**Background**

Owners of light hand drills wear out or damage the chuck long before the motor. We need a keyless drill chuck as a spare part, supplied with the screw that secures it. The drills have no spindle lock, run in both directions and often work in masonry and wood dust. The buyer fits the chuck at home.

**Goals**

- Hold plain shanks from 0.8 to 10 mm and 1/4 inch hexagon shanks.
- Change bits with two hands and no tool. Fully open to fully closed should take no more than 18 turns.
- Tightened by hand with 8 N m, hold a plain 10 mm shank against 8 N m of drilling torque, even when the shank is oily.
- Take a feed force of 300 N.
- Keep its grip while drilling, without attention from the user.
- Stay on the spindle when the drill runs in reverse.
- Run true enough for use at up to 3,000 rpm.
- Keep coarse drilling dust away from the working parts; full sealing isn't needed.

**Constraints**

- Spindle: 3/8-24 UNF male thread, 14 mm long, ahead of a flat shoulder 16 mm across. Its end has an M5 left-hand threaded hole, 12 mm deep.
- The securing screw must go in and come out from the front, through the finished chuck.
- Largest diameter 48 mm. Length from the spindle shoulder 65 mm at most, with the chuck open.
- Mass 230 g at most, without the screw.
- Volume: 200,000 a year.
- A mid-priced spare: cost matters in every piece, but grip and a true run come first.

---

**What 8 N m of hand torque must become**

1. **Grip is the hard requirement.** Holding 8 N m on a 10 mm shank takes 8,000 / 5 = 1,600 N of friction at its surface. On oily steel, with a friction coefficient of 0.12, that means about 13,300 N of squeeze, or 4,450 N on each of three jaws. The hand supplies only 8 N m, so friction losses decide the layout.

2. **Three jaws slide in slanted bores, driven by a conical nut.** The slant is 15 degrees. The lands open to 10.3 mm and close to 0.6 mm, so the stroke is 4.85 / sin 15° = 18.7 mm.
   - At 10 degrees the stroke grows to 27.9 mm. The extra 9 mm or so of travel takes the chuck past 65 mm.
   - At 20 degrees the wedge multiplies less. Grip falls to about 3,550 N a jaw, which holds only 6.4 N m.

3. **The thread has a pitch of 1.25 mm.** The jaws need 14.5 turns. At a mean radius of 10.5 mm the lead angle is 1.1 degrees, against a friction angle near 7 degrees, so the thread locks itself without a ratchet.
   - A pitch of 0.8 mm would need 22.6 turns, over the limit of 18.
   - A pitch of 2.5 mm would halve the turns, but cut the holding torque to about 7.1 N m.

4. **Balls take the nut's thrust.** Thrust is 8,000 / (10.5 × tan 7.9°), or about 5,400 N after small rolling losses. That is 1,800 N a jaw, and 1,800 / tan 21.8° = 4,500 N of grip. A plain washer at 15 mm radius would waste more than half of the hand's torque and leave 3.7 N m of hold. Thirty-six 2.5 mm balls on a 30 mm circle carry 150 N each.

**Getting a nut around a solid body**

5. **The nut is split and banded.** Its threaded bore is only 18.6 mm across at the front, while the body's barrel ahead of it measures 23.88 mm. A one-piece nut would need a barrel thinner than 18.6 mm. The jaw bores would then break out of its side over the first 7 mm or so, and a separate retainer would have to keep the nut from sliding forward. Two halves go sideways into a turned groove instead, which also sets 0.2 mm of end play. The nut's rim runs on the barrel with 0.12 mm clearance.

6. **The band is soft and yields.** It is S355 tube, 0.15 mm tight on the 32 mm nut. That is up to 0.47 % stretch, against about 0.17 % at yield, so clamping hardly varies with the nut's size. It pulls with 2 × 6.3 mm² × 355 MPa ≈ 4,500 N.

7. **Buttress teeth carry the jaws.** The loaded flank leans 3 degrees and the back flank 45. About 4.8 teeth engage, 0.5 mm deep and 5 mm wide: 12 mm², or 150 MPa. The three jaws' teeth are staggered by a third of a pitch, so that their tips stay level on a single-start thread.

**The body carries the drilling**

8. **42CrMo4, tempered to about 30 HRC, because the jaws wedge the nose apart.** Drilling torque runs from spindle to body, jaws and bit; no plastic lies in that path. The barrel covers the jaw bores by 0.9 mm at its rear edge, and by more toward the nose.

9. **The screw sits in a web between spindle and tool bore.** Its 7.5 mm head passes the open jaws with 1.4 mm a side. The 23.5 mm length puts about 7 mm of thread into the spindle. Reverse running that would unscrew the chuck tightens this left-hand screw.

**Two hands, no spindle lock**

10. **A fixed rear ring and a turning front sleeve.** With no spindle lock, one hand must hold the body. The ring does this through six half-round keys, at 8,000 / (6 × 8 × 10 mm²) ≈ 17 MPa. The sleeve turns the nut through twelve ribs. If only half of them bear, each takes about 90 N.

11. **Both are PP-GF30.** The outer race is 34.2 mm across. The sleeve's bore, a wall near 1.9 mm, the grip grooves and a flared rim bring the diameter to 42.5 mm. A lip on the sleeve reaches 1 mm into the ring, with 0.3 mm clearance, to turn dust away.

12. **A pressed steel cap keeps the sleeve on.** The sleeve's ledge has 0.4 mm of end play between the barrel's shoulder and the cap's rim. The cap also shields the nose from knocks.

**How each piece is made at 200,000 a year**

- **Body:** turned from bar in two chuckings. Jaw bores are drilled and reamed in a jig that locates on thread and seat, for a true run. The flange's back is square to these bores, so the drill starts without wandering.
- **Jaws:** 42CrMo4 rod, with teeth and facets milled, then hardened and ground. Grinding after hardening removes quench distortion, since the bore leaves only 0.05 mm.
- **Nut halves:** pressed and sintered with their slots, then bored and threaded as a pair.
- **Band:** bored and parted from tube, with a lead-in at each end.
- **Races:** pressed from 0.75 mm C45 strip, hardened right through, tracks ground.
- **Cap:** drawn from 1 mm DC01, pierced and nickel plated.
- **Sleeve and ring:** injection moulded with 0.6 degree draft. Grooves and flutes run out along the pull.
- **Screw:** 23MnB4, cold headed with its socket, thread rolled, hardened and blackened.
- **Bought:** the balls, a stock size.

**Order of assembly**

1. Grease the bores and push in jaws A, B and C from behind, tips level.
2. Pass the inner race over the nose onto the flange. Lay the balls in grease and add the outer race.
3. Close the nut halves around the jaws. They shut only if the jaws are level and in order.
4. Press on the band.
5. Slide on the front sleeve, ribs into slots.
6. Press on the cap until it seats on the nose.
7. Push on the rear ring until its three hooks snap into the tail's groove.
8. Try stroke, run-out and grip, then pack the screw with the chuck.

**Check against the brief**

- **Shanks of 0.8 to 10 mm and 1/4 inch hexagon:** met; the lands range from 0.6 to 10.3 mm.
- **No tool for bits, 18 turns at most:** met; 14.5 turns.
- **8 N m on an oily 10 mm shank:** to be tested. Friction gives 3 × 4,500 × 0.12 × 5 mm = 8.1 N m, so there is no real margin. A shallow V along each land leaves two edges that bite, but what they add isn't worked out. The squeeze must rise before release: a slant of 13 degrees, for one, would hold about 9 N m, at 16.8 turns and some 3 mm more length.
- **300 N feed:** to be tested together with full torque, where friction on an oily shank just falls short: √(1,600² + 300²) ≈ 1,630 N is needed, against 1,620 N. The added squeeze must cover this too. Alone, the feed force is well below the 1,620 N of axial friction.
- **Keeps its grip:** the thread locks itself; behaviour under vibration is to be tested, as there is no ratchet behind it.
- **Stays on in reverse:** to be tested; the screw's hand is right for it.
- **3,000 rpm:** run-out and balance to be tested.
- **Dust:** to be tested; the lip is a baffle, not a seal, and some dust can fall in past the jaws.
- **Spindle and screw access:** met. Full thread reaches 15 mm deep for the 14 mm spindle, and the screw passes the open jaws.
- **Diameter 48 mm, length 65 mm:** met; 42.5 and 57.3 mm.
- **Mass 230 g:** met; nominally 180 g, and nearer 200 g when the pieces' volumes are summed.
- **Mid-priced:** not costed.

Some weak spots stay open. Contact pressure under the balls is high, an estimated 3,100 MPa, and the sleeve's ribs see an estimated 45 MPa at their roots; both need testing, once the first is checked against the races' hardness and the second against the fatigue and creep strength of PP-GF30. Forced hard against its open stop, the chuck takes nearly the same torque to free. A worn chuck is replaced whole.

design.py (build123d, millimetres) builds the pieces and their assembly, and ends with product, the parts list, where each made piece names the folder of its shop programs. Its other words: bodies: what moves as one, the first standing still; joins: how the copies of a body hold; joints: a tree, each at 0 in the pose drawn; stops: copies that meet at the end of a range; couples: gears, screws, belts and cables; order: each copy with the way it comes from, and how far; show: about six seconds of the product at work; stands: false if it is held, hung or bolted down; mounted: what a wall, door or bench holds; beside: lies by the product; part_of: the larger machine; yearly: how many are made in a year; spec: the ratings, loads, sizes and flows of such a product.

FILE: design.py
"""Two-sleeve keyless drill chuck, 0.8 to 10 mm, with its retaining screw.

The round pieces are drawn about z, from the spindle seat (z = 0) toward the nose.
"""
from math import asin, atan, cos, degrees, pi, radians, sin, tan

from build123d import *


CHUCK_D, LENGTH = 42.5, 57.3
DRAFT = 0.6
END_PLAY = 0.2  # of nut and bearing, between the body's flange and barrel
MOULDED_PLAY, INSIDE_BLEND = 0.3, 0.8

# Jaws
SLANT = 15
APEX_Z = 63  # where the axes of the jaw bores meet
JAW_BORE_D, JAW_D, JAW_L, JAW_CHAMFER = 5.95, 5.9, 40, 0.3  # ground after hardening, in bores reamed 15/64 inch
OPEN_D, CLOSED_D = 10.3, 0.6  # for shanks of 0.8 to 10
BITE_DEPTH = 0.1  # a V along each land leaves two edges that bite
JAW_TAIL_Z = 8.4  # wide open
JAW_ANGLES = (90, 210, 330)
TAPER = tan(radians(SLANT))
STROKE = (OPEN_D - CLOSED_D) / 2 / sin(radians(SLANT))

# Conical right-hand buttress thread, self-locking; crests and roots count outward from the jaw's axis
PITCH, LOAD_FLANK, BACK_FLANK, TOOTH_H = 1.25, 3, 45, 0.75
JAW_ROOT, NUT_ROOT, TEETH, NUT_TURNS = 1, 2, 20, 7
ROOT_R = 0.1  # the cutters leave the roots round; they are drawn sharp
JAW_CREST, NUT_CREST = JAW_ROOT + TOOTH_H, NUT_ROOT - TOOTH_H
FEED = PITCH / cos(radians(SLANT)) / 360  # of a jaw, for a degree of the sleeve

# Nut, in two halves that a band draws together; its slotted rim runs on the body's barrel
NUT_D, NUT_Z, NUT_FRONT, NUT_RIM, NUT_CHAMFER = 32, 26, 33, 36, 1
NUT_FLATS = 31.6  # across the joint, whose corners would shave the band
PILOT_D, PILOT_PLAY = 24, 0.12
SLOTS, SLOT_W, SLOT_Z, SLOT_R = 12, 2.2, 32, 14
SLOT_START = 180 / SLOTS  # keeps the slots off the split, and the drive ribs off the sleeve's weld line
BAND_D, BAND_L, BAND_LEAD = 34, 6, 0.8
BAND_TIGHT = 0.15  # the soft band yields, so that it grips alike however the halves moved in hardening

# Thrust bearing: a full ring of balls between two pressed races
BALLS, BALL_D, BALL_CIRCLE = 36, 2.5, 30
RACE_T, TRACK_R, CONTACT_ANGLE = 0.75, 1.35, 80
RACE_HOLE, RACE_SKIRT, RACE_PLAY = 28, 0.5, 0.25
BALL_SINK = Vector(TRACK_R - BALL_D / 2, 0, 0).rotate(Axis.Y, -CONTACT_ANGLE)  # from a ball's centre to the inner track's
BALL_Z = NUT_Z - RACE_T - TRACK_R + BALL_SINK.Z
FLANGE_Z = 2 * BALL_Z - NUT_Z
RACE_BORE_R = BALL_CIRCLE / 2 + BALL_SINK.X - TRACK_R - RACE_T

# Nose cap, pressed onto a straight knurl to DIN 82
SHEET, BEND_R = 1, 0.3
NOSE_D, CAP_Z, CAP_TIGHT = 20, 50.5, 0.06
KNURL_H = 0.1  # the crests rise so far; the seat is drawn plain
CAP_HOLE, CAP_CHAMFER = 12.2, 1.6

# Body, from bar that comes tempered to about 30 HRC: the jaws wedge its nose apart
NOSE_Z = LENGTH - SHEET
TOOL_BORE, EDGE = 10.5, 0.4
NOSE_CHAMFER = 1.3
TOOL_BORE_Z, DRILL_POINT = 33, 140
SCREW_HOLE, SCREW_SEAT_D, SCREW_SEAT_Z = 5.8, 8, 30  # ISO 273 coarse for M5, 90 degree seat
MOUNT_D, MOUNT_PITCH, MOUNT_L = 9.525, 25.4 / 24, 15  # 3/8-24 UNF drill spindle; length of full thread
TAP_L = MOUNT_L + 3  # with the tap's lead
TAP_DRILL, TAP_DRILL_L = 8.3, TAP_L + 2  # bored to 8.5 for the tap
MOUTH_D, MOUTH_L = 10, 1.5  # clears the run-out of the spindle's thread
FLANGE_D, FLANGE_BACK = 33, 20
RACE_SEAT_R, RACE_SEAT_END = RACE_BORE_R - RACE_PLAY / 2, 25
NECK_D, BARREL_D, BARREL_Z, BARREL_END = 17, PILOT_D - PILOT_PLAY, NUT_FRONT + END_PLAY, 48
TAIL_D, TAIL_CHAMFER = 18, 1
KEYS, KEY_D, KEY_END = 6, 4, 8.5  # half-round keyways that take the rear ring's torque
CATCH_Z, CATCH_W, CATCH_DEPTH = 16.3, 1.5, 0.5  # groove for the rear ring's hooks

# Front sleeve
SLEEVE_Z, SLEEVE_END = 22.5, 54.5
RIM_W = 0.7  # a land for the gate
WAIST, SHOULDER, TIP_R = (20.2, 28.5), (19.7, 44), 12  # radius, z
SHOULDER_BLEND, RIM_BLEND = 4, 0.4
GROOVES, GROOVE_W, GROOVE_R, GROOVE_Z = 36, 1.7, 19.1, 25.5
ARROWS = ((102, 71), (-58, -1))  # grip and release: degrees at tail and point
ARROW_R, ARROW_W, ARROW_HEAD, ARROW_H = 14.5, 0.4, (9, 1.4), 0.3  # head: degrees long, wide
LIP_R, LIP_Z = 19.7, 20.3
SLEEVE_BORE_R, SLEEVE_BORE_END = 17.3, 43
SLEEVE_PLAY = 0.2
LEDGE_Z, LEDGE_END, LEDGE_R = BARREL_END + SLEEVE_PLAY, CAP_Z - SLEEVE_PLAY, 13.4
JOURNAL_R = NOSE_D / 2 + SLEEVE_PLAY
RIB_W, RIB_R, RIB_POINT = SLOT_W - SLEEVE_PLAY, SLOT_R + SLEEVE_PLAY, (1, 35)  # point: long, degrees a side

# Rear ring
RING_Z, RING_END = 3.5, 21.3
LAND_END, COLLAR, COLLAR_BLEND = (21.1, 6.5), (20.2, 5.3), 1  # radius, z
FLUTES, FLUTE_W, FLUTE_DEPTH, FLUTE_Z, FLUTE_START = 20, 3.2, 0.8, 18.4, 15
RING_WALL, HUB_WALL = 2.2, 1.8
HOOKS, HOOK_START, HOOK_W, HOOK_T = 3, 30, 4, 1.2  # between the jaws
HOOK_PLAY, BARB_H, BARB_L = 0.1, 0.4, 1.2
HOOK_R, BARB_Z = TAIL_D / 2 + HOOK_PLAY, CATCH_Z + HOOK_PLAY

# Screw, M5 left-hand, for a 3 mm key
SCREW_D, SCREW_PITCH, SCREW_L, SCREW_POINT = 5, 0.8, 23.5, 0.5
HEAD_D, HEAD_RIM, HEAD_BLEND, RUN_OUT = 7.5, 0.4, 2, 3
SOCKET_AF, SOCKET_MOUTH = 3, 3.6
SOCKET_DEPTH = 1.7


def jaw_r(z):
    """How far a jaw's axis lies from the chuck's."""
    return (APEX_Z - z) * TAPER


def drafted(length):
    return length * tan(radians(DRAFT))


JAW_OPEN = Location((jaw_r(JAW_TAIL_Z), 0, JAW_TAIL_Z), (0, -SLANT, 0))
TOOTH_ARC = jaw_r(NUT_FRONT) + JAW_ROOT  # the teeth are curved to the nut's small end, and lean as its helix does in the middle
TOOTH_LEAN = degrees(atan(PITCH / pi / (jaw_r(NUT_Z) + jaw_r(NUT_FRONT) + JAW_ROOT + NUT_ROOT)))
CREST_ARC = TOOTH_ARC + TOOTH_H
CREST_CENTRE = JAW_CREST * cos(radians(SLANT)) - CREST_ARC  # from the jaw's axis
CREST_END = Plane(JAW_OPEN).to_local_coords(Vector(jaw_r(NUT_FRONT) + JAW_D / 2, 0, NUT_FRONT - 0.1)).Z


def section(*corners):
    """A half section from its corners: (r, z), or (r, z, blend radius)."""
    with BuildSketch(Plane.XZ) as sketch:
        with BuildLine():
            Polyline([corner[:2] for corner in corners], close=True)
        make_face()
        for r, z, blend in (corner for corner in corners if len(corner) == 3):
            fillet(sketch.vertices().sort_by_distance((r, z, 0))[0], blend)
    return sketch.sketch


def buttress(r, z, depth):
    """The groove of the thread, from its root: a jaw's opens outward, and the nut's, of negative depth, inward."""
    return section((r, z), (r + depth, z + depth * tan(radians(LOAD_FLANK))), (r + depth, z - depth * tan(radians(BACK_FLANK))))


BODY_TAIL = [(TAIL_D / 2 - TAIL_CHAMFER, 0), (TAIL_D / 2, TAIL_CHAMFER),
             (TAIL_D / 2, FLANGE_BACK - (FLANGE_D - TAIL_D) / 2 * TAPER), (FLANGE_D / 2, FLANGE_BACK)]
BODY_SEAT = [(FLANGE_D / 2, FLANGE_Z), (RACE_SEAT_R, FLANGE_Z, TRACK_R + RACE_T), (RACE_SEAT_R, RACE_SEAT_END)]
BODY_NECK = [(NECK_D / 2, RACE_SEAT_END), (NECK_D / 2, BARREL_Z), (BARREL_D / 2, BARREL_Z)]
BODY_NOSE = [(BARREL_D / 2, BARREL_END - EDGE), (BARREL_D / 2 - EDGE, BARREL_END), (NOSE_D / 2, BARREL_END),
             (NOSE_D / 2, NOSE_Z - NOSE_CHAMFER), (NOSE_D / 2 - NOSE_CHAMFER, NOSE_Z)]


def make_body():
    point = 1 / tan(radians(DRILL_POINT / 2))
    with BuildPart() as body:
        revolve(section((0, 0), *BODY_TAIL, *BODY_SEAT, *BODY_NECK, *BODY_NOSE, (0, NOSE_Z)), Axis.Z)
        # Tool bore
        r = TOOL_BORE / 2
        revolve(section((0, NOSE_Z), (r + EDGE, NOSE_Z), (r, NOSE_Z - EDGE), (r, TOOL_BORE_Z),
                        (0, TOOL_BORE_Z - r * point)), Axis.Z, mode=Mode.SUBTRACT)
        # Spindle thread
        r, core, mouth = MOUNT_D / 2, TAP_DRILL / 2, MOUTH_D / 2
        revolve(section((0, 0), (mouth + EDGE, 0), (mouth, EDGE), (mouth, MOUTH_L), (r, MOUTH_L + mouth - r), (r, TAP_L), (core, TAP_L),
                        (core, TAP_DRILL_L), (0, TAP_DRILL_L + core * point)), Axis.Z, mode=Mode.SUBTRACT)
        # Keyways and groove for the rear ring
        with BuildSketch():
            with PolarLocations(TAIL_D / 2, KEYS):
                Circle(KEY_D / 2)
        extrude(amount=KEY_END, mode=Mode.SUBTRACT)
        with BuildSketch(Plane.XY.offset(CATCH_Z)):
            Circle(TAIL_D / 2)
            Circle(TAIL_D / 2 - CATCH_DEPTH, mode=Mode.SUBTRACT)
        extrude(amount=CATCH_W, mode=Mode.SUBTRACT)
        # Screw seat in the web
        r = SCREW_SEAT_D / 2
        revolve(section((0, TOOL_BORE_Z), (r, TOOL_BORE_Z), (r, SCREW_SEAT_Z), (0, SCREW_SEAT_Z - r)), Axis.Z, mode=Mode.SUBTRACT)
        Hole(SCREW_HOLE / 2)
        # Jaw bores
        with BuildSketch(*[Plane(Rot(Z=angle) * JAW_OPEN) for angle in JAW_ANGLES]):
            Circle(JAW_BORE_D / 2)
        extrude(amount=LENGTH, mode=Mode.SUBTRACT)
    return body.part


def tooth_gaps(number):
    """Roots (r, z) of jaw 0, 1 or 2, from the front; each jaw leads the one before by a third of a pitch."""
    places = [NUT_FRONT + (number / 3 - k) * PITCH for k in range(TEETH + 1)]
    (r, z), *gaps = [(jaw_r(z) + JAW_ROOT, z) for z in places]
    # The first gap is cut short at the stop shoulder
    return [(r + (z - NUT_FRONT) / tan(radians(BACK_FLANK)), NUT_FRONT), *gaps]


def make_jaw(number):
    (stop_r, stop_z), *gaps = tooth_gaps(number)
    with BuildPart() as gap:
        revolve(buttress(TOOTH_ARC, 0, 1.5 * TOOTH_H).rotate(Axis.Z, -30), Axis.Z, 60)
    with BuildPart() as jaw:
        with BuildSketch(Plane(JAW_OPEN)):
            Circle(JAW_D / 2)
        extrude(amount=JAW_L)
        chamfer(jaw.edges().filter_by(GeomType.CIRCLE), JAW_CHAMFER)
        # Grooved land between two facets at 120 degrees
        with BuildSketch():
            Circle(OPEN_D)
            with Locations(((OPEN_D - CLOSED_D) / 2 + JAW_D, 0)):
                RegularPolygon(JAW_D, 6, mode=Mode.SUBTRACT)
            Rectangle(OPEN_D, OPEN_D)
            RegularPolygon(OPEN_D / 2 + BITE_DEPTH, 6)
        extrude(amount=LENGTH, mode=Mode.SUBTRACT)
        # Crests, stop shoulder and teeth
        with BuildSketch(Plane(JAW_OPEN)):
            Circle(JAW_D)
            with Locations((CREST_CENTRE, 0)):
                Circle(CREST_ARC, mode=Mode.SUBTRACT)
        extrude(amount=CREST_END, mode=Mode.SUBTRACT)
        revolve(section((stop_r, stop_z), (stop_r + JAW_D, stop_z), (stop_r + JAW_D, stop_z - PITCH),
                        (stop_r + PITCH / tan(radians(BACK_FLANK)), stop_z - PITCH)), Axis.Z, mode=Mode.SUBTRACT)
        with Locations(*[(r - TOOTH_ARC, 0, z) for r, z in gaps]):
            add(gap.part, rotation=(TOOTH_LEAN, 0, 0), mode=Mode.SUBTRACT)
    with BuildPart() as upright:
        add(JAW_OPEN.inverse() * jaw.part)
    return upright.part


NUT_CONE = [(jaw_r(NUT_Z) + NUT_ROOT + ROOT_R, NUT_Z), (jaw_r(NUT_Z + NUT_CHAMFER) + NUT_CREST, NUT_Z + NUT_CHAMFER)]


def half_ring(*corners):
    with BuildPart() as half:
        revolve(section(*corners).rotate(Axis.Z, -90), Axis.Z, 180)
        Box(2 * NUT_D, NUT_FLATS, 2 * LENGTH, mode=Mode.INTERSECT)
    return half.part


def nut_blank(stock):
    """Half of the nut with its drive slots, before it is threaded."""
    floor, pilot = NUT_FRONT + stock, PILOT_D / 2 - stock
    with BuildPart() as blank:
        add(half_ring(*NUT_CONE, (jaw_r(floor) + NUT_CREST, floor), (pilot, floor), (pilot, NUT_RIM), (NUT_D / 2, NUT_RIM), (NUT_D / 2, NUT_Z)))
        with BuildSketch(Plane.XY.offset(SLOT_Z)):
            with PolarLocations(SLOT_R, SLOTS, SLOT_START):
                Rectangle(NUT_D / 2, SLOT_W, align=(Align.MIN, Align.CENTER))
        extrude(amount=NUT_RIM - SLOT_Z, mode=Mode.SUBTRACT)
    return blank.part


def make_nut_half(side):
    """Side 0 lies on jaw A, side 180 on the other two."""
    with BuildPart() as nut:
        add(nut_blank(0), rotation=(0, 0, side))
        for turn in range(NUT_TURNS):
            z = NUT_FRONT - turn * PITCH
            r = jaw_r(z) + NUT_ROOT
            with BuildLine() as path:
                Helix(360 * FEED, PITCH, r, center=(0, 0, z), cone_angle=-SLANT)
            sweep(buttress(r, z, -1.5 * TOOTH_H), path.line, is_frenet=True, mode=Mode.SUBTRACT)
    return nut.part


def make_band():
    bore = (NUT_D - BAND_TIGHT) / 2
    mouth = bore + BAND_LEAD / 4
    with BuildPart() as band:
        revolve(section((mouth, 0), (bore, BAND_LEAD), (bore, BAND_L - BAND_LEAD), (mouth, BAND_L), (BAND_D / 2, BAND_L), (BAND_D / 2, 0)), Axis.Z)
    return band.part


def make_inner_race():
    r, top = RACE_BORE_R + RACE_T, BALL_Z + RACE_SKIRT
    with BuildPart() as race:
        revolve(section((RACE_BORE_R, top), (RACE_BORE_R, FLANGE_Z, TRACK_R + RACE_T), (FLANGE_D / 2, FLANGE_Z),
                        (FLANGE_D / 2, FLANGE_Z + RACE_T), (r, FLANGE_Z + RACE_T, TRACK_R), (r, top)), Axis.Z)
    return race.part


def outer_race_form(wall):
    """The inside of the outer race (wall 0) or its outside, as a solid."""
    r, z, top = BALL_CIRCLE / 2 - BALL_SINK.X + TRACK_R + wall, BALL_Z - RACE_SKIRT, NUT_Z - RACE_T + wall
    with BuildPart() as form:
        revolve(section((0, z), (r, z), (r, top, TRACK_R + wall), (0, top)), Axis.Z)
    return form.part


def make_outer_race():
    with BuildPart() as race:
        add(outer_race_form(RACE_T))
        add(outer_race_form(0), mode=Mode.SUBTRACT)
        with Locations((0, 0, NUT_Z)):
            Hole(RACE_HOLE / 2)
    return race.part


def cap_form(wall):
    """The inside of the cap (wall 0) or its outside, as a solid."""
    r, top = (NOSE_D - CAP_TIGHT) / 2 + wall, NOSE_Z + wall
    bevel = CAP_CHAMFER - (SHEET - wall) * (1 - tan(radians(22.5)))
    with BuildPart() as form:
        revolve(section((0, CAP_Z), (r, CAP_Z), (r, top - bevel, BEND_R + wall), (r - bevel, top, BEND_R + wall), (0, top)), Axis.Z)
    return form.part


def make_nose_cap():
    with BuildPart() as cap:
        add(cap_form(SHEET))
        add(cap_form(0), mode=Mode.SUBTRACT)
        with Locations((0, 0, LENGTH)):
            Hole(CAP_HOLE / 2)
    return cap.part


def sleeve_form():
    """The outside of the front sleeve ahead of its lip, as a solid."""
    with BuildPart() as skin:
        revolve(section((0, SLEEVE_Z), (CHUCK_D / 2, SLEEVE_Z), (CHUCK_D / 2 - drafted(RIM_W), SLEEVE_Z + RIM_W),
                        (*WAIST, SHOULDER_BLEND), (*SHOULDER, SHOULDER_BLEND), (TIP_R, SLEEVE_END, RIM_BLEND), (0, SLEEVE_END)), Axis.Z)
    with BuildPart() as arrows:
        with BuildSketch(Plane.XY.offset(LEDGE_Z)):
            for tail, point in ARROWS:
                neck = point + (ARROW_HEAD[0] if tail > point else -ARROW_HEAD[0])
                with BuildLine(mode=Mode.PRIVATE) as shaft:
                    CenterArc((0, 0), ARROW_R, min(tail, neck), abs(tail - neck))
                SlotArc(shaft.edge(), ARROW_W)
                head = [(ARROW_R, point), (ARROW_R + ARROW_HEAD[1] / 2, neck), (ARROW_R - ARROW_HEAD[1] / 2, neck)]
                with BuildLine():
                    Polyline([Vector(r, 0).rotate(Axis.Z, angle) for r, angle in head], close=True)
                make_face()
        extrude(amount=SLEEVE_END - LEDGE_Z)
        with Locations((0, 0, ARROW_H)):
            add(skin.part, rotation=(0, 0, 180), mode=Mode.INTERSECT)
    with BuildPart() as form:
        add([skin.part, arrows.part])
        with BuildSketch(Plane.XY.offset(GROOVE_Z)):
            with PolarLocations(GROOVE_R, GROOVES):
                SlotOverall(3 * GROOVE_W, GROOVE_W, align=(Align.MIN, Align.CENTER))
        extrude(amount=LEDGE_Z - GROOVE_Z, taper=-DRAFT, mode=Mode.SUBTRACT)
    return form.part


def make_front_sleeve():
    recess = NOSE_D / 2 + SHEET + MOULDED_PLAY
    rib_z = SLOT_Z + MOULDED_PLAY + END_PLAY + RIB_POINT[0]
    with BuildPart() as room:
        revolve(section((0, LIP_Z), (SLEEVE_BORE_R, LIP_Z), (SLEEVE_BORE_R - drafted(SLEEVE_BORE_END - LIP_Z), SLEEVE_BORE_END, INSIDE_BLEND),
                        (LEDGE_R, LEDGE_Z, INSIDE_BLEND), (JOURNAL_R + drafted(LEDGE_END - LEDGE_Z), LEDGE_Z),
                        (JOURNAL_R, LEDGE_END), (0, LEDGE_END)), Axis.Z)
        # Drive ribs, pointed to find the nut's slots
        with BuildSketch(Plane.XY.offset(rib_z)) as ribs:
            with PolarLocations(RIB_R, SLOTS, SLOT_START):
                Rectangle(LIP_R - RIB_R, RIB_W, align=(Align.MIN, Align.CENTER))
        extrude(amount=LEDGE_END - rib_z, taper=-DRAFT, mode=Mode.SUBTRACT)
        extrude(ribs.sketch, -RIB_POINT[0], taper=RIB_POINT[1], mode=Mode.SUBTRACT)
    with BuildPart() as sleeve:
        add(sleeve_form())
        # Dust lip
        with BuildSketch(Plane.XY.offset(SLEEVE_Z)):
            Circle(LIP_R)
        extrude(amount=LIP_Z - SLEEVE_Z, taper=DRAFT)
        add(room.part, mode=Mode.SUBTRACT)
        # Recess for the cap
        with BuildSketch(Plane.XY.offset(LEDGE_END)):
            Circle(recess)
        extrude(amount=LENGTH - LEDGE_END, taper=-DRAFT, mode=Mode.SUBTRACT)
    return sleeve.part


def hook_channels():
    """The room under each hook, from its barb out through the hub."""
    with BuildPart() as channels:
        with BuildSketch(Plane.XY.offset(BARB_Z)):
            with PolarLocations(HOOK_R, HOOKS, HOOK_START):
                Rectangle(HOOK_T, HOOK_W + MOULDED_PLAY, align=(Align.MAX, Align.CENTER))
        extrude(amount=RING_Z - BARB_Z, taper=-DRAFT)
    return channels.part


def make_rear_ring():
    floor, hub, inner = RING_Z + RING_WALL, TAIL_D / 2 + HUB_WALL, COLLAR[0] - RING_WALL
    step_r, step_z = LIP_R + MOULDED_PLAY, LIP_Z - 2 * MOULDED_PLAY
    with BuildPart() as hook:
        with BuildSketch(Plane.XY.offset(BARB_Z)):
            Rectangle(HOOK_T, HOOK_W, align=(Align.MAX, Align.CENTER))
        extrude(amount=KEY_END - BARB_Z, taper=-DRAFT)
        for rise, thick in ((0, HOOK_T + HOOK_PLAY + BARB_H), (BARB_L, HOOK_T - HOOK_PLAY)):
            with BuildSketch(Plane((-drafted(rise), 0, BARB_Z + rise))):
                Rectangle(thick, HOOK_W - 2 * drafted(rise), align=(Align.MAX, Align.CENTER))
        loft()
    with BuildPart() as ring:
        revolve(section((0, RING_Z), (COLLAR[0] - drafted(COLLAR[1] - RING_Z), RING_Z, COLLAR_BLEND), COLLAR, (*LAND_END, COLLAR_BLEND),
                        (CHUCK_D / 2, RING_END, RIM_BLEND), (step_r + drafted(RING_END - step_z), RING_END), (step_r, step_z),
                        (inner + 2 * drafted(step_z - floor), step_z), (inner, floor, INSIDE_BLEND), (hub, floor, INSIDE_BLEND),
                        (hub - drafted(KEY_END - floor), KEY_END), (0, KEY_END)), Axis.Z)
        # Bore with its keys
        with BuildSketch():
            Circle(TAIL_D / 2)
            with PolarLocations(TAIL_D / 2, KEYS):
                Circle(KEY_D / 2, mode=Mode.SUBTRACT)
        extrude(amount=KEY_END, mode=Mode.SUBTRACT)
        # Snap hooks
        with PolarLocations(HOOK_R + HOOK_T, HOOKS, HOOK_START):
            add(hook.part)
        add(hook_channels(), mode=Mode.SUBTRACT)
        # Grip flutes
        with BuildSketch(Plane.XY.offset(FLUTE_Z)):
            with PolarLocations(CHUCK_D / 2 - FLUTE_DEPTH, FLUTES, FLUTE_START):
                Rectangle(FLUTE_W, FLUTE_W, align=(Align.MIN, Align.CENTER))
        extrude(amount=RING_Z - FLUTE_Z, taper=-DRAFT, mode=Mode.SUBTRACT)
    return ring.part


def make_screw():
    r, head = SCREW_D / 2, HEAD_D / 2
    with BuildPart() as screw:
        revolve(section((0, -SOCKET_DEPTH), (SOCKET_MOUTH / 2, 0), (head, 0), (head, -HEAD_RIM), (r, r - head - HEAD_RIM, HEAD_BLEND),
                        (r, SCREW_POINT - SCREW_L), (r - SCREW_POINT, -SCREW_L), (0, -SCREW_L)), Axis.Z)
        with BuildSketch():
            RegularPolygon(SOCKET_AF / 2, 6, major_radius=False)
        extrude(amount=-SOCKET_DEPTH, mode=Mode.SUBTRACT)
    return screw.part


CHUCK = Location((0, 0, CHUCK_D / 2), (90, 0, 0))
BODY = CHUCK * Rot(Z=3)
JAWS = {name: BODY * Rot(Z=angle) * JAW_OPEN for name, angle in zip("ABC", JAW_ANGLES)}
NUT = BODY * Rot(Z=JAW_ANGLES[0])
SCREW_LEAN = degrees(asin((HEAD_D - SCREW_D) / 2 / (SCREW_L - SCREW_POINT - HEAD_RIM)))
SCREW = Pos(27.1, -25.5, HEAD_D / 2) * Rot(Z=-5.5) * Rot(X=90 - SCREW_LEAN)

if __name__ == "__main__":
    ball = Sphere(BALL_D / 2)
    assembly = Compound(children=[
        BODY * make_body(),  # Body-1
        JAWS["A"] * make_jaw(0),  # Jaw A-1
        JAWS["B"] * make_jaw(1),  # Jaw B-1
        JAWS["C"] * make_jaw(2),  # Jaw C-1
        BODY * make_inner_race(),  # Inner race-1
        *[BODY * Pos(Z=BALL_Z) * place * ball for place in PolarLocations(BALL_CIRCLE / 2, BALLS)],  # Ball
        BODY * make_outer_race(),  # Outer race-1
        NUT * make_nut_half(0),  # Nut half A-1
        NUT * make_nut_half(180),  # Nut half B-1
        BODY * Pos(Z=NUT_Z) * make_band(),  # Nut band-1
        BODY * make_front_sleeve(),  # Front sleeve-1
        BODY * make_nose_cap(),  # Nose cap-1
        BODY * make_rear_ring(),  # Rear ring-1
        SCREW * make_screw(),  # Screw-1
    ])

FRONT, REAR = [0, -1, 0], [0, 1, 0]
CENTRE = [0, -NUT_Z, CHUCK_D / 2]
CLOSED = STROKE / FEED
MESH = {n: [f"Jaw {n}-1", f"Nut half {half}-1"] for n, half in zip("ABC", "ABB")}
product = {
    "name": "Keyless drill chuck with screw",
    "yearly": 200000,
    "part_of": "hand drill",
    "pieces": {
        "Body": {"folder": "body", "material": "alloy steel 42CrMo4", "finish": "steel",
                 "threads": [{"male": False, "d": MOUNT_D, "pitch": MOUNT_PITCH, "from": [0, 0, MOUTH_L], "to": [0, 0, MOUNT_L]}]},
        **{f"Jaw {n}": {"folder": f"jaw_{n.lower()}", "material": "alloy steel 42CrMo4", "finish": "steel"} for n in JAWS},
        "Inner race": {"folder": "inner_race", "material": "steel C45", "finish": "steel"},
        "Outer race": {"folder": "outer_race", "material": "steel C45", "finish": "steel"},
        "Ball": {"bought": f"BALL {BALL_D}"},
        **{f"Nut half {n}": {"folder": f"nut_half_{n.lower()}", "material": "sintered steel", "finish": "steel"} for n in "AB"},
        "Nut band": {"folder": "nut_band", "material": "structural steel S355", "finish": "steel"},
        "Front sleeve": {"folder": "front_sleeve", "material": "PP-GF30", "finish": "#46484c plastic"},
        "Nose cap": {"folder": "nose_cap", "material": "steel DC01", "finish": "nickel"},
        "Rear ring": {"folder": "rear_ring", "material": "PP-GF30", "finish": "#46484c plastic"},
        "Screw": {"folder": "screw", "material": "bolt steel 23MnB4", "finish": "blackened steel",
                  "threads": [{"male": True, "left": True, "d": SCREW_D, "pitch": SCREW_PITCH, "from": [0, 0, -RUN_OUT], "to": [0, 0, -SCREW_L]}]},
    },
    # The outer race is carried round by friction on the nut, and the balls roll round at half its speed
    "bodies": {"body": ["Body-1"], "sleeve": ["Front sleeve-1", "Nut half A-1", "Nut half B-1", "Nut band-1", "Outer race-1"],
               **{f"jaw {n}": [f"Jaw {n}-1"] for n in JAWS}},
    "joins": [["Nut band-1", "Nut half A-1", "press"], ["Nut band-1", "Nut half B-1", "press"], ["Nose cap-1", "Body-1", "press"],
              ["Rear ring-1", "Body-1", "snap"]],
    "joints": [
        {"name": "grip", "type": "hinge", "on": "body", "moves": "sleeve", "at": CENTRE, "axis": REAR, "range": [0, CLOSED]},
        *[{"name": f"jaw {n}", "type": "slide", "on": "body", "moves": f"jaw {n}", "at": (place * Pos(Z=JAW_L / 2)).position,
           "axis": Plane(place).z_dir, "range": [0, STROKE]} for n, place in JAWS.items()],
    ],
    # The thread's own friction keeps the grip: there is no ratchet
    "couples": [{"follows": f"jaw {n}", "drive": "grip", "ratio": FEED, "between": MESH[n]} for n in JAWS],
    # Open, the jaws' shoulders lie flat on the nut's face; closed, their facets meet
    "stops": [
        *[{"joint": f"jaw {n}", "at": 0, "between": MESH[n]} for n in JAWS],
        *[{"joint": f"jaw {n}", "at": STROKE, "between": [f"Jaw {n}-1", f"Jaw {other}-1"]} for n, other in zip("ABC", "BCA")],
    ],
    "order": [
        {"put": ["Body-1"]},
        *[{"put": [f"Jaw {n}-1"], "from": -Plane(place).z_dir, "travel": JAW_L} for n, place in JAWS.items()],
        {"put": ["Inner race-1"], "from": FRONT, "travel": 40},
        *[{"put": [f"Ball-{k + 1}" for k in range(first, BALLS, 2)], "from": FRONT, "travel": 40} for first in (0, 1)],
        {"put": ["Outer race-1"], "from": FRONT, "travel": 40},
        # The halves close only if all three jaws stand level and in their order
        {"put": ["Nut half A-1"], "from": Plane(NUT).x_dir, "travel": 20},
        {"put": ["Nut half B-1"], "from": -Plane(NUT).x_dir, "travel": 20},
        {"put": ["Nut band-1"], "from": FRONT, "travel": 35},
        {"put": ["Front sleeve-1"], "from": FRONT, "travel": 40},
        {"put": ["Nose cap-1"], "from": FRONT, "travel": 10},
        {"put": ["Rear ring-1"], "from": REAR, "travel": 25},
        {"put": ["Screw-1"], "from": [0, 0, 1], "travel": 10},
    ],
    "beside": ["Screw-1"],  # packed loose; in use it sits in the body's web and locks it to the spindle
    "stands": False,
    "mounted": ["Body-1"],
    "show": [{"move": {"grip": 120}, "seconds": 1}, {"move": {"grip": CLOSED}, "seconds": 3}, {"move": {"grip": 0}, "seconds": 2.5}],
    "spec": {
        "size": [None, 58, 42],
        "grams": 180,
        "mates": [["Body-1", "3/8-24 UNF"], ["Screw-1", "M5"]],
        "work": [{"drive": "grip", "by": "hand", "out": "jaw A", "travel": 18, "newtons": 1000}],
        # Hand torque and feed force; the feed goes through the jaws unless the bit bottoms in the bore
        "loads": [{"joint": "grip", "newton_metres": 8}, {"on": "Body-1", "newtons": 300, "way": REAR, "at": [0, -TOOL_BORE_Z, CHUCK_D / 2]}],
    },
}
